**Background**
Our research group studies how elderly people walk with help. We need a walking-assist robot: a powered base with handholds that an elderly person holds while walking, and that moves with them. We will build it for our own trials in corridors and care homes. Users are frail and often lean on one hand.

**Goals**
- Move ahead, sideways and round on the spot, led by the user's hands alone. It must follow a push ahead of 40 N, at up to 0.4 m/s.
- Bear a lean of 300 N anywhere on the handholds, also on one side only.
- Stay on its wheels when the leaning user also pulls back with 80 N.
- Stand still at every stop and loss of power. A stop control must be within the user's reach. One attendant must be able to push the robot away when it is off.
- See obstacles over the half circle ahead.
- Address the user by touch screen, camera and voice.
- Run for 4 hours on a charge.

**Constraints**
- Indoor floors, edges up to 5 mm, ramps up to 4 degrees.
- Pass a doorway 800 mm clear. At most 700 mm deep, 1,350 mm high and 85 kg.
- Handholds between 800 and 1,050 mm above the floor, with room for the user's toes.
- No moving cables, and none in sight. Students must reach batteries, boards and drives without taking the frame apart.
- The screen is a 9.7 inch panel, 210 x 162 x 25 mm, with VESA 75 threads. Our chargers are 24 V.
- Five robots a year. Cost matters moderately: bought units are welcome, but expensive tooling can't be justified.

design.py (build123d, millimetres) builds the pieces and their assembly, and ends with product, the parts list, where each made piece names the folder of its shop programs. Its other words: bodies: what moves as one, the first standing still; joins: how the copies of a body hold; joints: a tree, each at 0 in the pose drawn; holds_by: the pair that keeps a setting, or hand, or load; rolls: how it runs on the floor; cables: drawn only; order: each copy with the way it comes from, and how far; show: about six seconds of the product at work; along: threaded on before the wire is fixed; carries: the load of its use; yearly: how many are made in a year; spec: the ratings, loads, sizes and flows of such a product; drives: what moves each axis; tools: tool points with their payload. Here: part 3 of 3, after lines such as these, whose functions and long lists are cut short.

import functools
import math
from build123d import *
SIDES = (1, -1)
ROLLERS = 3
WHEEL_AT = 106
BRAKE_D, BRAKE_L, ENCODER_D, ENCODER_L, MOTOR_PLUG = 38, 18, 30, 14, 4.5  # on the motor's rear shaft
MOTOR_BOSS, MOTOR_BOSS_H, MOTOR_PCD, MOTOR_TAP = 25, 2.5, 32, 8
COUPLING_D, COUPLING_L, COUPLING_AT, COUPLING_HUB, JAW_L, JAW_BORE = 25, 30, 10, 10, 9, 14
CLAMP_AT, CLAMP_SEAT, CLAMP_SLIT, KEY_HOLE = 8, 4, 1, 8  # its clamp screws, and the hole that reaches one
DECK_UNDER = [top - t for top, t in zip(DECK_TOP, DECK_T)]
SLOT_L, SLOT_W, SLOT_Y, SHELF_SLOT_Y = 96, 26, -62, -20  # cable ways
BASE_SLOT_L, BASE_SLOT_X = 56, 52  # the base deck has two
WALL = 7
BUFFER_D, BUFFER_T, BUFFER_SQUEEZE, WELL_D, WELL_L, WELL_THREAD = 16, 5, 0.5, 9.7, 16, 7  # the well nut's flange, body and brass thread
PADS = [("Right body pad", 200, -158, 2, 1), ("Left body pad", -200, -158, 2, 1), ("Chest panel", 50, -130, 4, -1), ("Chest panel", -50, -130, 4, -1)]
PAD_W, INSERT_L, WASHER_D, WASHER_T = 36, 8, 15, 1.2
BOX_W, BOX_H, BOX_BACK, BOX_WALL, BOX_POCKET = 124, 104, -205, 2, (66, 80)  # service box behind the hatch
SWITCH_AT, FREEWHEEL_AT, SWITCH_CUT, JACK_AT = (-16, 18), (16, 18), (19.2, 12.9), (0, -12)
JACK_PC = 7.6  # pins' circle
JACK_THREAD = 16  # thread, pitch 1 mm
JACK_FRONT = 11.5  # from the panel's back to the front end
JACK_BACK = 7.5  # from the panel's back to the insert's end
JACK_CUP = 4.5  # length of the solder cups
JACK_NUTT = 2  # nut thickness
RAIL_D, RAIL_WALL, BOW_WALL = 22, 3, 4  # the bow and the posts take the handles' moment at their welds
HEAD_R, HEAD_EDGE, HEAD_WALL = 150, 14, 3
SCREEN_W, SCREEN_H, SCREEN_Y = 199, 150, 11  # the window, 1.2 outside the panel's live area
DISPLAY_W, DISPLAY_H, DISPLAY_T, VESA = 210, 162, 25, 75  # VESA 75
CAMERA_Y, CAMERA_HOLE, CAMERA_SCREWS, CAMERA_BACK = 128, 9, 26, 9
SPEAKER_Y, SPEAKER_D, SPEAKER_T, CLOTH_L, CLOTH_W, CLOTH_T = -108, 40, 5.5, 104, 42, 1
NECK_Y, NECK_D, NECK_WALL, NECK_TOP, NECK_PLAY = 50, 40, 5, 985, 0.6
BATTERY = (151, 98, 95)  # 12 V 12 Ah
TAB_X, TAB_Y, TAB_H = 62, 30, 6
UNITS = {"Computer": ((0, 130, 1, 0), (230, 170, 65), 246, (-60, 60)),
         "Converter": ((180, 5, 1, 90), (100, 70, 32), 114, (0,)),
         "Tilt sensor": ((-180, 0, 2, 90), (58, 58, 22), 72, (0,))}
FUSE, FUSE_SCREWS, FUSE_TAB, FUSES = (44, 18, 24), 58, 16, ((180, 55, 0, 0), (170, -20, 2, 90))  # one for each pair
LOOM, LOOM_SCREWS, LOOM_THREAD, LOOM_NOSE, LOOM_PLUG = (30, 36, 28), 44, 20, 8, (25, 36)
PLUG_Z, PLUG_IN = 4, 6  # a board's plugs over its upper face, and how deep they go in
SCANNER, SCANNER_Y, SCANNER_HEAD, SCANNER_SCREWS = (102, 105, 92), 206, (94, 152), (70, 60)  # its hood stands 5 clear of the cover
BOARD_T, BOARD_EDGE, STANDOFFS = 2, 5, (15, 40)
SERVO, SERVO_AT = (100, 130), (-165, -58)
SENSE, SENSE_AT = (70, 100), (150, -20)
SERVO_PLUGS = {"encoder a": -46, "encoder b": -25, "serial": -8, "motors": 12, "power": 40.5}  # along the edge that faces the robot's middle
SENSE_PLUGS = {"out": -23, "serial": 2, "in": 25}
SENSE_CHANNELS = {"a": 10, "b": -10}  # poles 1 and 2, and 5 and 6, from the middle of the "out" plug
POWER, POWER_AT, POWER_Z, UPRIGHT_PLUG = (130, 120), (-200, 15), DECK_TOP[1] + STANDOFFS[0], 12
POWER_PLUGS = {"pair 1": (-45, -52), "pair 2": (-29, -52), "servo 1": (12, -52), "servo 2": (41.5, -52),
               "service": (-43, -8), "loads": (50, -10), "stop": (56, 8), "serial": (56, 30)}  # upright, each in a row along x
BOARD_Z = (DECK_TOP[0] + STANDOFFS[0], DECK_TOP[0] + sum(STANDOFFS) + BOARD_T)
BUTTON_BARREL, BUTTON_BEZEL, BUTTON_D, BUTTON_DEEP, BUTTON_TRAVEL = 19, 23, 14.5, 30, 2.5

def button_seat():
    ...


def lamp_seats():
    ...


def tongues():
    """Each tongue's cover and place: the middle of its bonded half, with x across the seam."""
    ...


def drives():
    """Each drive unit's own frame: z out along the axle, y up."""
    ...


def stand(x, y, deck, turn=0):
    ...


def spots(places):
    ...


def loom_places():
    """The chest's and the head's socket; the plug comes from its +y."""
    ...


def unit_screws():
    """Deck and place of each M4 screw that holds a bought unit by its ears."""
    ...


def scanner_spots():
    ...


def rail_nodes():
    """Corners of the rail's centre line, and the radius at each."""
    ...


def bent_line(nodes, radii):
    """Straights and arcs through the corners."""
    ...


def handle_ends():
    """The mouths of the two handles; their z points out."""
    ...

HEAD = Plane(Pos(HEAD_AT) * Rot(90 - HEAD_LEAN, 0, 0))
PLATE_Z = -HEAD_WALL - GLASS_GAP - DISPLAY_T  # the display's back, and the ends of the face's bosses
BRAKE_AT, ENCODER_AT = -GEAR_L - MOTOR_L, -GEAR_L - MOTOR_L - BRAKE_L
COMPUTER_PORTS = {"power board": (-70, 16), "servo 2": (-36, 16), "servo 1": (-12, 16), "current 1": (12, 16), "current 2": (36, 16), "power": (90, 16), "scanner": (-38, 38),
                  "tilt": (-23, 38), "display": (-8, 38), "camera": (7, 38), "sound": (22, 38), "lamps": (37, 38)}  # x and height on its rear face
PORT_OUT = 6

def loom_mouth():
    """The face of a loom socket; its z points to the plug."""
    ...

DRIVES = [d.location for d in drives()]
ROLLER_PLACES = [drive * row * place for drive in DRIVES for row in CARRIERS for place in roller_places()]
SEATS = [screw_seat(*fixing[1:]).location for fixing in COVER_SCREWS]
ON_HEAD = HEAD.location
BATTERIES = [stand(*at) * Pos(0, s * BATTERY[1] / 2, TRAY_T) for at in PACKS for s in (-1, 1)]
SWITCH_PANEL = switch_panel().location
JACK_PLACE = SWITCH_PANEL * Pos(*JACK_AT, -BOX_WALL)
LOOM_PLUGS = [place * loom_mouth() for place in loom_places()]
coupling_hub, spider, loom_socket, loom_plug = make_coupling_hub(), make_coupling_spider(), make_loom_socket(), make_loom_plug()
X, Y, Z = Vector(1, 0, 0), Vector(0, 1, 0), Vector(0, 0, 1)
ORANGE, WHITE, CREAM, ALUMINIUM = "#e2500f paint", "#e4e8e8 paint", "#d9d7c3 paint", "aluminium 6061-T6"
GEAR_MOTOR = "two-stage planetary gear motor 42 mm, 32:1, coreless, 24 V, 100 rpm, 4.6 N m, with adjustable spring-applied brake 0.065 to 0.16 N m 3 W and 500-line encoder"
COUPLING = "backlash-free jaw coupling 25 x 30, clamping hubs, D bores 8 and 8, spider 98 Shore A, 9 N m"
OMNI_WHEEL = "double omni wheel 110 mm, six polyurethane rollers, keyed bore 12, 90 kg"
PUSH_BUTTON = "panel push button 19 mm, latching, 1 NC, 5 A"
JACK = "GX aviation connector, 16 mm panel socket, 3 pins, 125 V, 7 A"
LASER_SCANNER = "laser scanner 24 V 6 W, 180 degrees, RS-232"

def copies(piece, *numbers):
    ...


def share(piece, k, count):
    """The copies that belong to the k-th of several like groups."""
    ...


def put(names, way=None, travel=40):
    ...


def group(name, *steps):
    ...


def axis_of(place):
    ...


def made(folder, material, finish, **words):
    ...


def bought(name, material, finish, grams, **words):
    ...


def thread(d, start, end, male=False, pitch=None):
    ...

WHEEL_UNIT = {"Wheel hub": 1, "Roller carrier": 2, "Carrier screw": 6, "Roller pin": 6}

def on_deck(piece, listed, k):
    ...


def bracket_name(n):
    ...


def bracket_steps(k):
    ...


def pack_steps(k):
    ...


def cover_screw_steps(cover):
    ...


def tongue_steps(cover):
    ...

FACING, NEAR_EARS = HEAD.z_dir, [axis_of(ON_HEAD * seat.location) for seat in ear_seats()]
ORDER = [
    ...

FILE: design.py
    group("rear body", put("Rear body-1"), put("@chest", Y, 140), put(["Right body pad-1", "Left body pad-1"], Y, 120), put(copies("Pad insert", 1, 2), Y, 120), *tongue_steps("Rear body")),
    group("front body", put("Front body-1"), put(["Right scanner baffle-1", "Left scanner baffle-1"], -Y, 300), *tongue_steps("Front body")),
    group("display", put("Display-1"), put("Screen plate-1", -FACING), put(share("Display screw", 0, 4), -FACING)),
    group("face", put("Face plate-1"), put(share("Face insert", 0, 4), -FACING), put(["Camera-1", "Speaker cloth-1"], -FACING, 50), put(copies("Camera screw", 1, 2), -FACING, 50),
          put(["Speaker-1", "Screen gasket-1"], -FACING), put("@display", -FACING, 50)),
    group("head", put("Head shell-1"), *[step for n, out in enumerate(NEAR_EARS) for step in (put(f"Ear-{n + 1}", out), put(share("Ear screw", n, 2), -out))],
          put("Neck-1", -Z, 100), put(copies("Neck screw", 1, 2), Y, 70), put("@face", FACING, 60), put(share("Head screw", 0, 4), -FACING, 110)),
    put("Base deck-1"), put(copies("Base grommet", 1, 2), Z), put(share("Short post", 0, 4), Z), put(share("Post screw", 0, 4), -Z), *bracket_steps(0),
    *[step for k in range(4) for step in (put(f"@drive {k + 1}", -Z, 60), put(share("Block screw", k, 4), -Z, 120))],
    *pack_steps(0), put("Fuse holder-1", Z), put(on_deck("Unit screw", unit_screws(), 0), Z),
    put(share("Short standoff", 0, 8), Z), put(["Servo board-1", "Current board-1"], Z), put(share("Long standoff", 0, 8), Z),
    put(["Servo board-2", "Current board-2"], Z), put(share("Board screw", 0, 8), Z),
    put(share("Post stud", 0, 4), Z), put("@computer deck", Z, 80), put(share("Short post", 1, 4), Z),
    put(share("Post stud", 1, 4), Z), put("@scanner deck", Z, 80), put(share("Long post", 0, 4), Z),
    put(share("Post stud", 2, 4), Z), put("@upper deck", Z, 80), put(share("Long post", 1, 4), Z),
    put("@top deck", Z, 80), put(share("Frame screw", 0, 4), Z),
    put("@rear body", -Y, 320), put(share("Pad screw", 0, 4), Y, 400), put("Loom plug-1", axis_of(LOOM_PLUGS[0]), 20),
    put("@head", Z, 280), put("Neck set screw-1", Y, 190), put("Loom plug-2", axis_of(LOOM_PLUGS[1]), 20),
    put("@rear skirt", -Y, 320), *cover_screw_steps("Rear skirt"), put("@hatch", -Y),
    put("@front body", Y, 340), *cover_screw_steps("Front body"), put("Front skirt-1", Y, 360), *cover_screw_steps("Front skirt")]

# ---------------------------------------------------------------- harness
RED, BLACK, BLUE, GREY, YELLOW = "red plastic", "black plastic", "blue plastic", "grey plastic", "yellow plastic"
CABLE_BEND = 4  # in diameters
NEAR_LANE, FAR_LANE = SLOT_Y + 5, SLOT_Y - 7  # the two rows of leads in a deck's cable way
OVER_MOTORS = ((108, 100), (102, 107), (93, 92), (97, 96))  # height of each motor's encoder and armature lead
OVER_PACK = DECK_UNDER[3] - 40


def terminal(place, x, y, z, way=Z):
    """A point of a placed piece, and the way a lead leaves it."""
    return Axis((x, y, z), way).located(place)


def off(end, length):
    return end.position + end.direction * length


def over(end, z):
    return Vector(end.position.X, end.position.Y, z)


def cable(d, finish, start, end, *corners):
    edges = bent_line([start.position, *map(Vector, corners), end.position], [CABLE_BEND * d] * len(corners))
    return {"d": d, "finish": finish, "through": [["frame", [round(c, 2) for c in e @ t], [round(c, 4) for c in e % t]] for e, t in [*[(e, 0) for e in edges], (edges[-1], 1)]]}


def pole(n, sign):
    return terminal(BATTERIES[n - 1], TAB_X, sign * TAB_Y, BATTERY[2] + TAB_H)


def fuse_tab(n, side):
    return terminal(stand(*FUSES[n - 1]), side * FUSE_TAB, 0, FUSE[2] + TAB_H)


def unit_tab(name, x, y):
    return terminal(stand(*UNITS[name][0]), x, y, UNITS[name][1][2] + TAB_H)


def power_plug(name, pin=0):
    """A plug of the Power board; pin counts from the middle of its row."""
    x, y = POWER_PLUGS[name]
    return terminal(Pos(*POWER_AT, POWER_Z), x + 5.08 * pin, y, BOARD_T + UPRIGHT_PLUG)


def loom_socket(n, shift):
    return terminal(loom_places()[n], 0, shift, LOOM[2])


def loom_plug(n, x, y):
    return terminal(LOOM_PLUGS[n], x, y, LOOM_PLUG[1])


def converter_tab(y):
    return unit_tab("Converter", 12 - UNITS["Converter"][1][0] / 2, y)


def port(name, shift=0):
    x, z = COMPUTER_PORTS[name]
    return terminal(stand(*UNITS["Computer"][0]), x + shift, -UNITS["Computer"][1][1] / 2 - PORT_OUT, z, -Y)


def servo_plug(k, name, shift=0):
    return terminal(Pos(*SERVO_AT, BOARD_Z[k]), SERVO[0] / 2 - PLUG_IN, SERVO_PLUGS[name] + shift, BOARD_T + PLUG_Z, X)


def sense_plug(k, name, shift=0):
    return terminal(Pos(*SENSE_AT, BOARD_Z[k]), PLUG_IN - SENSE[0] / 2, SENSE_PLUGS[name] + shift, BOARD_T + PLUG_Z, -X)


def jumper(d, finish, start, end, z, *corners):
    """From one upright tab to another, at that height."""
    return cable(d, finish, start, end, over(start, z), *[(x, y, z) for x, y in corners], over(end, z))


def motor_leads():
    """From each motor's plug up through the base deck: encoder and brake to its Servo board, the armature to the same channel of its Current board."""
    for n, place in enumerate(DRIVES):
        k, channel = n // 2, "ab"[n % 2]
        for d, finish, plug, side, z in ((4, GREY, servo_plug(k, f"encoder {channel}"), -1, OVER_MOTORS[n][0]),
                                         (3.5, BLACK, sense_plug(k, "out", SENSE_CHANNELS[channel]), 1, OVER_MOTORS[n][1])):
            start = terminal(place, -4 * side, ENCODER_D / 2 + MOTOR_PLUG, ENCODER_AT - ENCODER_L / 2, Y)
            lane = Vector(side * (BASE_SLOT_X - 15 + 10 * n), NEAR_LANE)
            yield cable(d, finish, start, plug, over(start, z), lane + Z * z, lane + Z * plug.position.Z, off(plug, 20))


def board_leads():
    for k in (0, 1):
        start, end = servo_plug(k, "motors"), sense_plug(k, "in")
        yield cable(6, BLACK, start, end, off(start, 36), (start.position + end.position) / 2 + (0, 0, 10), off(end, 36))
        for plug, socket in ((servo_plug(k, "serial"), port(f"servo {k + 1}")), (sense_plug(k, "serial"), port(f"current {k + 1}"))):
            x = socket.position.X
            yield cable(4, GREY, plug, socket, off(plug, 20), (x, NEAR_LANE, 250), (x, NEAR_LANE, socket.position.Z))
        start, end, x, z = power_plug(f"servo {k + 1}"), servo_plug(k, "power"), -27 + 8 * k, 350 + 10 * k
        yield cable(6, RED, start, end, over(start, z), (x, FAR_LANE, z), (x, FAR_LANE, 235), off(end, 45))
    start, end = power_plug("serial"), port("power board")
    yield cable(4, GREY, start, end, over(start, 332), (-125, -30, 332), off(end, 45))


def supply_leads():
    switches = [terminal(SWITCH_PANEL * Pos(*at), s * 3.5, 0, -17, -Z) for at in (FREEWHEEL_AT, SWITCH_AT) for s in SIDES]
    jack = [terminal(JACK_PLACE * Rot(0, 0, 30 + 120 * k), JACK_PC / 2, 0, -JACK_BACK - JACK_CUP, -Z) for k in range(3)]
    scanner = [terminal(stand(0, SCANNER_Y, 2), -SCANNER[0] / 2 - PORT_OUT, -35 + 2 * s, 25, -X) for s in SIDES]
    for n, z in ((1, 256), (2, 544)):
        yield jumper(3, RED, pole(2 * n - 1, 1), pole(2 * n, -1), z)
        yield jumper(3, RED, pole(2 * n, 1), fuse_tab(n, 1 if n == 2 else -1), z)
    for finish, start, end, low, x, high, corners in (
            (RED, fuse_tab(1, 1), power_plug("pair 1", -0.5), 244, -6, 372, [(150, -45, 244)]), (BLACK, pole(1, -1), power_plug("pair 1", 0.5), 256, -37, 378, []),
            (RED, fuse_tab(2, -1), power_plug("pair 2", -0.5), 480, 36, 396, []), (BLACK, pole(3, -1), power_plug("pair 2", 0.5), 546, -37, 402, [])):
        yield cable(3, finish, start, end, over(start, low), *corners, (x, FAR_LANE, low), (x, FAR_LANE, high), over(end, high))
    # the rear skirt's wires end in one plug; their loop lets the skirt be set down before it is pulled
    for n, (finish, start) in enumerate(zip((YELLOW, YELLOW, RED, RED, BLUE, BLACK, RED), switches + jack)):
        end, z = power_plug("service", n - 3), 322 + 3 * n
        yield cable(2, finish, start, end, off(start, 25), (110, -135, z), (110, -95, z), (-165, -95, z), over(end, z))
    yield jumper(2.5, RED, power_plug("loads", -1), converter_tab(-6), 364)
    yield jumper(2.5, BLACK, power_plug("loads", -0.25), converter_tab(-18), 368)
    for finish, y, shift, z in ((RED, 18, 3, 336), (BLACK, 6, -3, 344)):
        start, end = converter_tab(y), port("power", shift)
        yield cable(2.5, finish, start, end, over(start, z), off(end, 27) + Z * (z - end.position.Z), off(end, 27))
    for finish, pin, end, x, z, wide in ((RED, 1, scanner[0], -30, 386, 140), (BLACK, 0.25, scanner[1], -24, 389, 135)):
        start = power_plug("loads", pin)
        yield cable(2, finish, start, end, over(start, z), (x, FAR_LANE, z), (x, FAR_LANE, z + 73), (-wide, FAR_LANE, z + 73), off(end, wide - 57))
    start, end = power_plug("stop"), loom_socket(0, -8)
    yield cable(3, BLUE, start, end, over(start, 408), (-12, FAR_LANE, 408), (-12, FAR_LANE, OVER_PACK + 12), (-16, SHELF_SLOT_Y, OVER_PACK + 20), (-16, SHELF_SLOT_Y, 690), over(end, 690))


def rising(start):
    return Vector(start.position.X, NEAR_LANE, start.position.Z)


def signal_leads():
    scanner, tilt = terminal(stand(0, SCANNER_Y, 2), -SCANNER[0] / 2 - PORT_OUT, -35, 50, -X), terminal(stand(*UNITS["Tilt sensor"][0]), 0, -29 - PORT_OUT, 11, -Y)
    yield cable(4, GREY, port("scanner"), scanner, rising(port("scanner")), (-38, NEAR_LANE, 475), (-120, NEAR_LANE, 475), off(scanner, 63))
    yield cable(3, GREY, port("tilt"), tilt, rising(port("tilt")), (-23, NEAR_LANE, 505), (-112, NEAR_LANE, 505), off(tilt, 33))
    start, end = port("lamps"), loom_socket(0, 8)
    yield cable(5, GREY, start, end, rising(start), (37, NEAR_LANE, OVER_PACK - 15), (33, SHELF_SLOT_Y, OVER_PACK + 18), (33, SHELF_SLOT_Y, 680), over(end, 680))
    for n, (name, d) in enumerate((("display", 5), ("camera", 3), ("sound", 3))):
        start, end, z = port(name), loom_socket(1, 10 * n - 10), 552 + 6 * n
        yield cable(d, GREY, start, end, rising(start), over(Axis(rising(start), Z), z), over(end, z))


def chest_loom():
    """Soldered to the lamps and the stop button on the bench."""
    ends = [(1, finish, terminal(seat.location, s * 1.27, 0, -WALL - 5, -Z)) for seat in lamp_seats() for finish, s in ((BLACK, -1), (RED, 1))]
    ends += [(1.6, BLUE, terminal(button_seat().location, s * 4.75, 0, -BUTTON_DEEP - 7, -Z)) for s in (-1, 1)]
    for n, (d, finish, end) in enumerate(ends):
        start = loom_plug(0, 2 * (n % 4) - 3, 2 - 2 * (n // 4))
        yield cable(d, finish, start, end, off(start, 20), off(start, 40) + Z * 30, off(end, 25))


def head_loom():
    """Its plug passes through the neck and the neck's socket."""
    speaker = -HEAD_WALL - CLOTH_T - SPEAKER_T
    for start, d, finish, x, end, corners in (
            (loom_plug(1, 0, 3), 5, GREY, -8, (0, SCREEN_Y, PLATE_Z - PORT_OUT), [(-8, -35, -52), (0, SCREEN_Y, -86)]),
            (loom_plug(1, 0, -2), 3, GREY, 2, (0, CAMERA_Y, -CAMERA_BACK - BOARD_T), [(2, -40, -54), (16, 20, -60), (0, CAMERA_Y, -56)]),
            *[(loom_plug(1, s, -5), 1.2, finish, 9 + s, (2 * s, SPEAKER_Y, speaker), [(9 + s, -35 - s, -52), (40 - s, -35 - s, -52), (40 - s, -90, -42 + s), (2 * s, SPEAKER_Y, -32 + s)])
              for finish, s in ((BLACK, -1), (RED, 1))]):
        corners = [HEAD.from_local_coords(corner) for corner in corners]
        yield cable(d, finish, start, terminal(ON_HEAD, *end, -Z), off(start, x - start.position.X), (x, NECK_Y, corners[0].Z), *corners[1:])


CABLES = [*motor_leads(), *board_leads(), *supply_leads(), *signal_leads(), *chest_loom(), *head_loom()]

WHEEL_PARTS = {"Gearhead shaft": 1, "Coupling hub": 2, "Coupling spider": 1, "Coupling screw": 2, "Axle": 1, "Bearing inner ring": 2, "Hub spacer": 1, "Key": 1,
               **WHEEL_UNIT, "Hub washer": 1, "Hub screw": 1}
ROLLER_COUNT = len(ROLLER_PLACES)
# The drives are the force sensor, and the rail has none: the Computer reads the user's push from the motors' currents and speeds,
# less the slope that the Tilt sensor gives and the friction that is measured on each robot. The brakes are open and free of drag all the while.
# So the motors are coreless and don't cog, and each gear motor is bought to turn back with 0.2 N m or less at its shaft.
# The gear motor (0.071 N m/A, 32:1, 81 %) gives 4.6 N m at 2.6 A and idles at 100 rpm; 0.4 m/s takes 60 rpm. Its driver loses 2.2 W at that current and limits at 3.6 A.
# It is made for indoor floors: with the rated lean a 6 mm edge takes 4.6 N m a wheel.
# The front brakes are set to 2.1 N m at the wheel, and the rear ones, which take most of a side push on the handles, to 5.
# Without the gears' friction they hold 224 N ahead, 119 N sideways at the handles, and 85 N across a slope, where 4 degrees with the rated lean ask 73 N.
RATED_TORQUE, PEAK_TORQUE, WHEEL_RPM = 4.6, 6, 90
# The wheels touch the floor 370 apart. It tips at 22 degrees ahead and 31 back, or 14 back with the rated lean on the handles' ends.
# With the wheels held, 110 N ahead, 193 N back or 186 N sideways on the rail, or 1400 N down on the handles' ends, lift two of them.
# Pushed harder ahead, it rolls before it tips: the front brakes slip at 67 N, or 83 N with the gears' friction, and the drives hold that pair to 67 N against a push.
LEANING = 300

product = {
    "name": "Walking-assist robot",
    "yearly": 5,
    "pieces": {
        **{name: made(name.lower().replace(" ", "_"), ALUMINIUM, "aluminium") for name in (
            "Base deck", "Computer deck", "Scanner deck", "Upper deck", "Top deck", "Short post", "Long post", "Bearing block", "Motor plate",
            "Neck socket", "Screen plate")},
        **{name: made(name.lower().replace(" ", "_"), "ABS", ORANGE) for name in ("Rear body", "Front body")},
        **{name: made(name.lower().replace(" ", "_"), "ABS", WHITE) for name in ("Rear skirt", "Front skirt")},
        **{name: made(name.lower().replace(" ", "_"), "mild steel S235", CREAM) for name in ("Rail tube", "Rail bow", "Rail post", "Rail foot")},
        **{name: made(name.lower().replace(" ", "_"), "galvanised steel DX51D", "zinc steel") for name in ("Cover bracket", "Leaning bracket", "Battery tray", "Battery strap")},
        **{name: made(name.lower().replace(" ", "_"), "PA12", "grey plastic") for name in (
            "Right body pad", "Left body pad", "Seam tongue", "Service box", "Base grommet", "Deck grommet")},
        **{name: made(name.lower().replace(" ", "_"), "PA12", "black paint") for name in ("Right scanner baffle", "Left scanner baffle")},
        **{name: made(name.lower().replace(" ", "_"), "PA12", WHITE) for name in ("Chest panel", "Neck cover", "Hatch", "Face plate")},
        "Head shell": made("head_shell", "PA12", ORANGE),
        "Ear": made("ear", "PA12", ORANGE),
        "Neck": made("neck", ALUMINIUM, CREAM),
        "Axle": made("axle", "alloy steel 42CrMo4", "steel"),  # bar bought quenched and tempered
        "Hub spacer": made("hub_spacer", "steel C45", "steel"),
        "Rail stopper": made("rail_stopper", "TPU", "black rubber"),
        "Battery cushion": made("battery_cushion", "foam", "black foam"),
        "Screen gasket": made("screen_gasket", "foam", "black foam"),
        "Speaker cloth": made("speaker_cloth", "felt", "black felt"),
        "Servo board": made("servo_board", "FR4", "green"),
        "Current board": made("current_board", "FR4", "green"),
        "Power board": made("power_board", "FR4", "green"),
        **{name: {"bought": f"ISO4762 {size}"} for name, size in {
            "Frame screw": "M8x25", "Block screw": "M6x20", "Rail screw": "M6x16", "Plate screw": "M5x20", "Scanner screw": "M5x16", "Socket screw": "M5x16", "Neck cover screw": "M5x16",
            "Hub screw": "M5x12", "Strap screw": "M5x12", "Bracket screw": "M5x10", "Neck screw": "M5x12", "Coupling screw": "M4x10",
            "Head screw": "M4x12", "Motor screw": "M4x10", "Unit screw": "M4x10", "Display screw": "M4x8", "Board screw": "M3x8"}.items()},
        **{name: {"bought": size} for name, size in {
            "Post stud": "ISO4026 M8x40", "Neck set screw": "ISO4026 M6x8", "Post screw": "ISO10642 M8x25", "Ear screw": "TAPPING 3.5x13",
            "Camera screw": "TAPPING 2.2x6.5", "Block dowel": "ISO2338 5x16", "Plate dowel": "ISO2338 4x16",
            "Bearing outer ring": "BEARING 6201", "Bearing inner ring": "BEARING 6201", "Pad insert": "INSERT M5x8", "Neck cover insert": "INSERT M5x8",
            "Face insert": "INSERT M4x8", "Magnet": "MAGNET 8x3", "Main switch": "SWITCH rocker"}.items()},
        "Cover screw": {"bought": "ISO10642 M5x25", "finish": "blackened steel"},
        "Freewheel switch": {"bought": "SWITCH rocker", "finish": "yellow plastic"},
        "Lamp": {"bought": "LED 5", "finish": "#202a22 plastic"},
        "Wheel hub": bought(OMNI_WHEEL, "aluminium", "aluminium", 82),
        "Roller carrier": bought(OMNI_WHEEL, "aluminium", "aluminium", 62),
        "Carrier screw": bought(OMNI_WHEEL, "steel", "blackened steel", 2.8),
        "Roller pin": bought(OMNI_WHEEL, "steel", "bright steel", 9.7),
        "Roller": bought(OMNI_WHEEL, "TPU", "black rubber", 42),
        "Coupling hub": bought(COUPLING, "aluminium", "aluminium", 13, threads=[thread(4, (CLAMP_AT, CLAMP_SLIT / 2, COUPLING_HUB / 2), (CLAMP_AT, 9, COUPLING_HUB / 2))]),
        "Coupling spider": bought(COUPLING, "TPU", "red plastic", 2.4),
        "Pad screw": bought("socket screw M5 x 12 with captive washer 15", "steel", "zinc steel", 4.8, threads=[thread(5, (0, 0, 0), (0, 0, WASHER_T - 12), male=True)]),
        "Circlip": bought("bore circlip DIN 472 32 x 1.2, groove 33.7 x 1.3", "spring steel", "blackened spring steel", 2.3, flexible=True),
        "Key": bought("parallel key DIN6885 A 4 x 4 x 20, steel C45", "steel C45", "bright steel", 2.4),
        "Hub washer": bought("heavy washer DIN 7349 M5, 15 x 2, 200 HV", "steel", "zinc steel", 2.4),
        "Well nut": bought("rubber well nut M5 with brass thread, for a 9.5 hole, flange 16 x 5", "rubber CR", "black rubber", 4, threads=[
            thread(5, (0, 0, WELL_THREAD - WELL_L), (0, 0, -WELL_L))]),
        "Gearhead": bought(GEAR_MOTOR, "steel and zinc", "steel", 310, threads=[
            thread(4, (x, y, 0), (x, y, -MOTOR_TAP)) for x, y in spots(Rot(0, 0, 45 + 90 * k) * Pos(MOTOR_PCD / 2, 0) for k in range(4))]),
        "Motor": bought(GEAR_MOTOR, "zinc steel", "grey zinc steel", 480),
        "Motor brake": bought(GEAR_MOTOR, "steel", "zinc steel", 100),
        "Encoder": bought(GEAR_MOTOR, "PA6", "black plastic", 14),
        "Gearhead shaft": bought(GEAR_MOTOR, "steel C45", "steel", 11.8),
        "Battery": bought("sealed lead-acid battery 12 V 12 Ah, 151 x 98 x 95", "ABS", "black plastic", 3900),
        "Computer": bought("fanless industrial computer 12 V 30 W, 6 x RS-232 with 5 V, USB, loudspeaker output, 10 mA lamp outputs", "aluminium", "dark grey paint", 3200),
        "Converter": bought("DC-DC converter 24 V to 12 V, 72 W", "aluminium", "aluminium", 350),
        "Loom socket": bought("keyed round socket M20, 19 ways, 2 A, in a case with ears", "zinc", "nickel", 60, threads=[
            thread(LOOM_THREAD, loom_mouth().position, (loom_mouth() * Pos(0, 0, LOOM_NOSE)).position, male=True, pitch=1)]),
        "Loom plug": bought("keyed round cable plug M20, 19 ways, 2 A", "zinc", "nickel", 30, threads=[thread(LOOM_THREAD, (0, 0, 1), (0, 0, LOOM_NOSE), pitch=1)]),
        "Charging socket": bought(JACK, "zinc alloy, nickel plated", "nickel", 9.6, threads=[thread(JACK_THREAD, (0, 0, 0), (0, 0, JACK_FRONT), male=True, pitch=1)]),
        "Socket insert": bought(JACK, "phenolic", "black plastic", 1.2),
        "Socket pins": bought(JACK, "brass, silver plated", "brass", 1.36),
        "Socket nut": bought(JACK, "brass, nickel plated", "nickel", 1.4, threads=[thread(JACK_THREAD, (0, 0, BOX_WALL), (0, 0, BOX_WALL + JACK_NUTT), pitch=1)]),
        "Fuse holder": bought("blade fuse holder 32 V with fuse 10 A", "PA6", "black plastic", 25),
        "Tilt sensor": bought("inertial measurement unit 5 V 0.4 W, USB, roll and pitch within 0.2 degrees", "aluminium", "orange paint", 60),
        "Scanner case": bought(LASER_SCANNER, "aluminium", "#e8b400 paint", 950, threads=[
            thread(5, (x, y - SCANNER_Y, 0), (x, y - SCANNER_Y, 10)) for x, y in scanner_spots()]),
        "Scanner hood": bought(LASER_SCANNER, "PC", "black plastic", 250),
        **{name: bought(f"hexagon standoff M3 x {h}, male-female, 5.5 across flats, brass", "brass", "brass", round(0.21 * h, 1), threads=[
            thread(3, (0, 0, 0), (0, 0, -6), male=True), thread(3, (0, 0, h), (0, 0, h - 8))]) for name, h in zip(("Short standoff", "Long standoff"), STANDOFFS)},
        "Display": bought("open-frame touch display 9.7 inch, 12 V 8 W, VESA 75", "glass and steel", "#dfe2f5 plastic", 850, threads=[
            thread(4, (sx * VESA / 2, sy * VESA / 2, -DISPLAY_T), (sx * VESA / 2, sy * VESA / 2, 8 - DISPLAY_T)) for sx in SIDES for sy in SIDES]),
        "Camera": bought("USB camera module 5 V 0.5 W", "FR4", "black plastic", 6),
        "Speaker": bought("flat voice loudspeaker 40 mm, 8 ohm, 1 W", "steel", "black plastic", 11),
        "Stop button body": bought(PUSH_BUTTON, "aluminium", "#24080c paint", 14, threads=[thread(BUTTON_BARREL, (0, 0, 0), (0, 0, -16), male=True, pitch=1)]),
        "Stop button": bought(PUSH_BUTTON, "PC", "#b01828 plastic", 1),
        "Stop button nut": bought(PUSH_BUTTON, "nickel brass", "nickel", 4.2, threads=[thread(BUTTON_BARREL, (0, 0, 0), (0, 0, 3), pitch=1)]),
    },
    "bodies": {
        "frame": ["Base deck-1"],
        **{f"wheel {k + 1}": [name for piece, count in WHEEL_PARTS.items() for name in share(piece, k, count)] for k in range(4)},
        **{f"roller {n}": [f"Roller-{n}"] for n in range(1, ROLLER_COUNT + 1)},
        "stop button": ["Stop button-1"]},
    # Screws in metal get medium threadlocker.
    "joins": [
        *[[f"Rail stopper-{n}", "Rail tube-1", "press"] for n in (1, 2)],
        *[[f"Base grommet-{n}", "Base deck-1", "snap"] for n in (1, 2)],
        *[[f"Deck grommet-{n + 1}", f"{name} deck-1", "snap"] for n, name in enumerate(("Computer", "Scanner", "Upper"))],
        *[[f"Bearing inner ring-{n + 1}", f"Axle-{n // 2 + 1}", "press"] for n in range(8)],
        *[[hub, f"{shaft}-{k + 1}", "clamp"] for k in range(4) for hub, shaft in zip(share("Coupling hub", k, 2), ("Gearhead shaft", "Axle"))],
        *[[f"{piece}-{n + 1}", f"Bearing block-{n // 2 + 1}", "press"] for piece in ("Block dowel", "Plate dowel") for n in range(8)],
        # TIG fillets all round
        ["Rail bow-1", "Rail tube-1", "weld"], *[[f"Rail post-{n}", other, "weld"] for n in (1, 2) for other in ("Rail bow-1", f"Rail foot-{n}")],
        # methacrylate adhesive; the magnets also hold the hatch
        *[[f"Seam tongue-{n + 1}", f"{cover}-1", "glue"] for n, (cover, _) in enumerate(tongues())], ["Chest panel-1", "Rear body-1", "glue"],
        ["Right scanner baffle-1", "Front body-1", "glue"], ["Left scanner baffle-1", "Front body-1", "glue"],
        ["Right body pad-1", "Rear body-1", "glue"], ["Left body pad-1", "Rear body-1", "glue"],
        ["Service box-1", "Rear skirt-1", "glue"], ["Speaker cloth-1", "Face plate-1", "glue"], ["Speaker-1", "Speaker cloth-1", "glue"],
        *[[f"Lamp-{n}", "Chest panel-1", "glue"] for n in range(1, 6)],
        *[join for n in (1, 2) for join in ([f"Magnet-{n}", "Hatch-1", "glue"], [f"Magnet-{n + 2}", "Service box-1", "glue"], [f"Magnet-{n}", f"Magnet-{n + 2}", "magnet"])],
        # self-adhesive foam
        ["Screen gasket-1", "Face plate-1", "glue"],
        *[[f"Battery cushion-{n + 1}", f"Battery strap-{n // 2 + 1}", "glue"] for n in range(4)],
        *[[f"Well nut-{n + 1}", bracket_name(n), "press"] for n in range(len(SEATS))], ["Socket insert-1", "Charging socket-1", "press"],
        # the knurled inserts are melted in, not pressed cold
        *[[f"Pad insert-{n + 1}", f"{pad[0]}-1", "press"] for n, pad in enumerate(PADS)],
        *[[f"Face insert-{n}", "Face plate-1", "press"] for n in range(1, 5)], *[[f"Neck cover insert-{n}", "Neck cover-1", "press"] for n in (1, 2)],
        *[[f"{name} switch-1", "Service box-1", "snap"] for name in ("Main", "Freewheel")]],  # by their own clips, which are left out
    "joints": [
        *[{"name": f"wheel {k + 1}", "type": "hinge", "on": "frame", "moves": f"wheel {k + 1}", "at": list(d.offset(WHEEL_AT).origin), "axis": list(d.z_dir)} for k, d in enumerate(drives())],
        *[{"name": f"roller {n + 1}", "type": "hinge", "on": f"wheel {n // (2 * ROLLERS) + 1}", "moves": f"roller {n + 1}", "at": list(place.position), "axis": list(axis_of(place))}
          for n, place in enumerate(ROLLER_PLACES)],
        {"name": "stop button", "type": "slide", "on": "frame", "moves": "stop button", "at": list(button_seat().origin), "axis": list(-button_seat().z_dir),
         "range": [0, BUTTON_TRAVEL], "holds_by": ["Stop button-1", "Stop button body-1"]}],
    "drives": [{"joint": f"wheel {n}", "by": [f"Gearhead-{n}", f"Gearhead shaft-{n}"], "rated": RATED_TORQUE, "peak": PEAK_TORQUE, "speed": 6 * WHEEL_RPM, "brake": True} for n in range(1, 5)],
    "rolls": {"along": [0, 1, 0], "wheels": [[f"wheel {k + 1}", *share("Roller", k, 2 * ROLLERS)] for k in range(4)]},
    # Rails: battery 24 V, 24 Ah: both pairs in parallel on the Power board, each through its own Fuse holder (10 A) and a shunt of its own.
    #        drives 24 V, 14.4 A peak, through the Power board's drive relay (16 A), which closes on a precharged rail, and a 7.5 A fuse for each Servo board (12 A plugs).
    #        electronics 24 V, 3.5 A, through its 5 A fuse, the Main switch and its cut-off relay, to the Converter, the Scanner and the Servo boards' controllers.
    #        run 24 V, 0.6 A, from the electronics rail through the Stop button and a self-holding relay: it feeds the drive relay's coil and the brakes, and wakes the bridges.
    #        freewheel 24 V, 0.5 A, straight from the batteries through a 2 A fuse and the Freewheel switch, to the brakes.
    #        12 V, 6 A, from the Converter to the Computer, which passes it to the Display and gives 5 V, 1 A on its serial and USB ports.
    # Motor-1 and -2 (2.6 A, 3.6 A peak): Servo board-1, a four-core lead, Current board-1, a two-core lead each; Motor-3 and -4 likewise on boards -2.
    # Motor-1 and -3 have bridge, current sensor, encoder and brake on channel A, -2 and -4 on B. The four-core lead joins the Servo board's poles 1, 2, 3, 4 to the Current board's 4, 3, 2, 1.
    # Encoders and Motor brakes (0.13 A): a six-core lead each to their Servo board, which frees a brake only while it holds that wheel. All five boards: RS-232 to the Computer.
    # Scanner: RS-232 to the Computer. Tilt sensor: USB. Display, Camera and Speaker: through Loom plug-2. Lamps and Stop button: through Loom plug-1.
    # Plugs side by side differ in their number of poles. Like plugs on different boards are told apart by coding keys (MSTB) or by leads tied too short to change places (XH).
    # The Stop button, the Main switch, the charger's plug, the Freewheel switch and a silent Computer each drop the run rail: the drives are cut twice over and the springs close the brakes.
    # So does a blown fuse: the electronics' by itself, a pair's by its idle shunt, a Servo board's by its bridges' fault outputs. The screen names it.
    # Letting the button out starts nothing: the relay holds again only on a restart from the screen, and not if the drive relay has welded.
    # The Power board measures the batteries for the Lamps and the screen: it warns at 23 V, stops and brakes at 22 V, and cuts the electronics off at 21 V.
    # The Freewheel switch, behind the Hatch, opens all four brakes (from 18 V) with the robot off, flat or hung; it is then pushed with about 28 N.
    # Past 0.7 m/s the motors hold it back: what they generate goes into the batteries, through a diode across the open drive relay.
    # Charging socket: a 24 V 4 A lead-acid charger, through a relay and a 5 A fuse. Its pins are dead until the charger's plug ties the third to minus. There is no fan.
    "cables": CABLES,
    "order": ORDER,
    "show": [{"move": {"roll": 800}, "seconds": 2.5}, {"move": {"roll": 0}, "seconds": 2.5}, {"move": {"stop button": BUTTON_TRAVEL}, "seconds": 0.5}, {"move": {"stop button": 0}, "seconds": 0.5}],
    "tools": [{"on": "Rail tube-1", "at": list(bent_line(*rail_nodes())[5] @ 0.5), "payload_kg": LEANING / 10}],
    "carries": [{"on": ["Rail tube-1"], "newtons": LEANING}],
    "spec": {"grams": 77300, "volts": 24, "watts": 110, "run_hours": 4, "mates": [["Screen plate-1", "VESA 75"]],
             "loads": [{"on": "Rail tube-1", "newtons": LEANING, "way": [0, 0, -1], "at": list(handle_ends()[0].offset(-RAIL_D).origin + Z * RAIL_D / 2)}]},
}
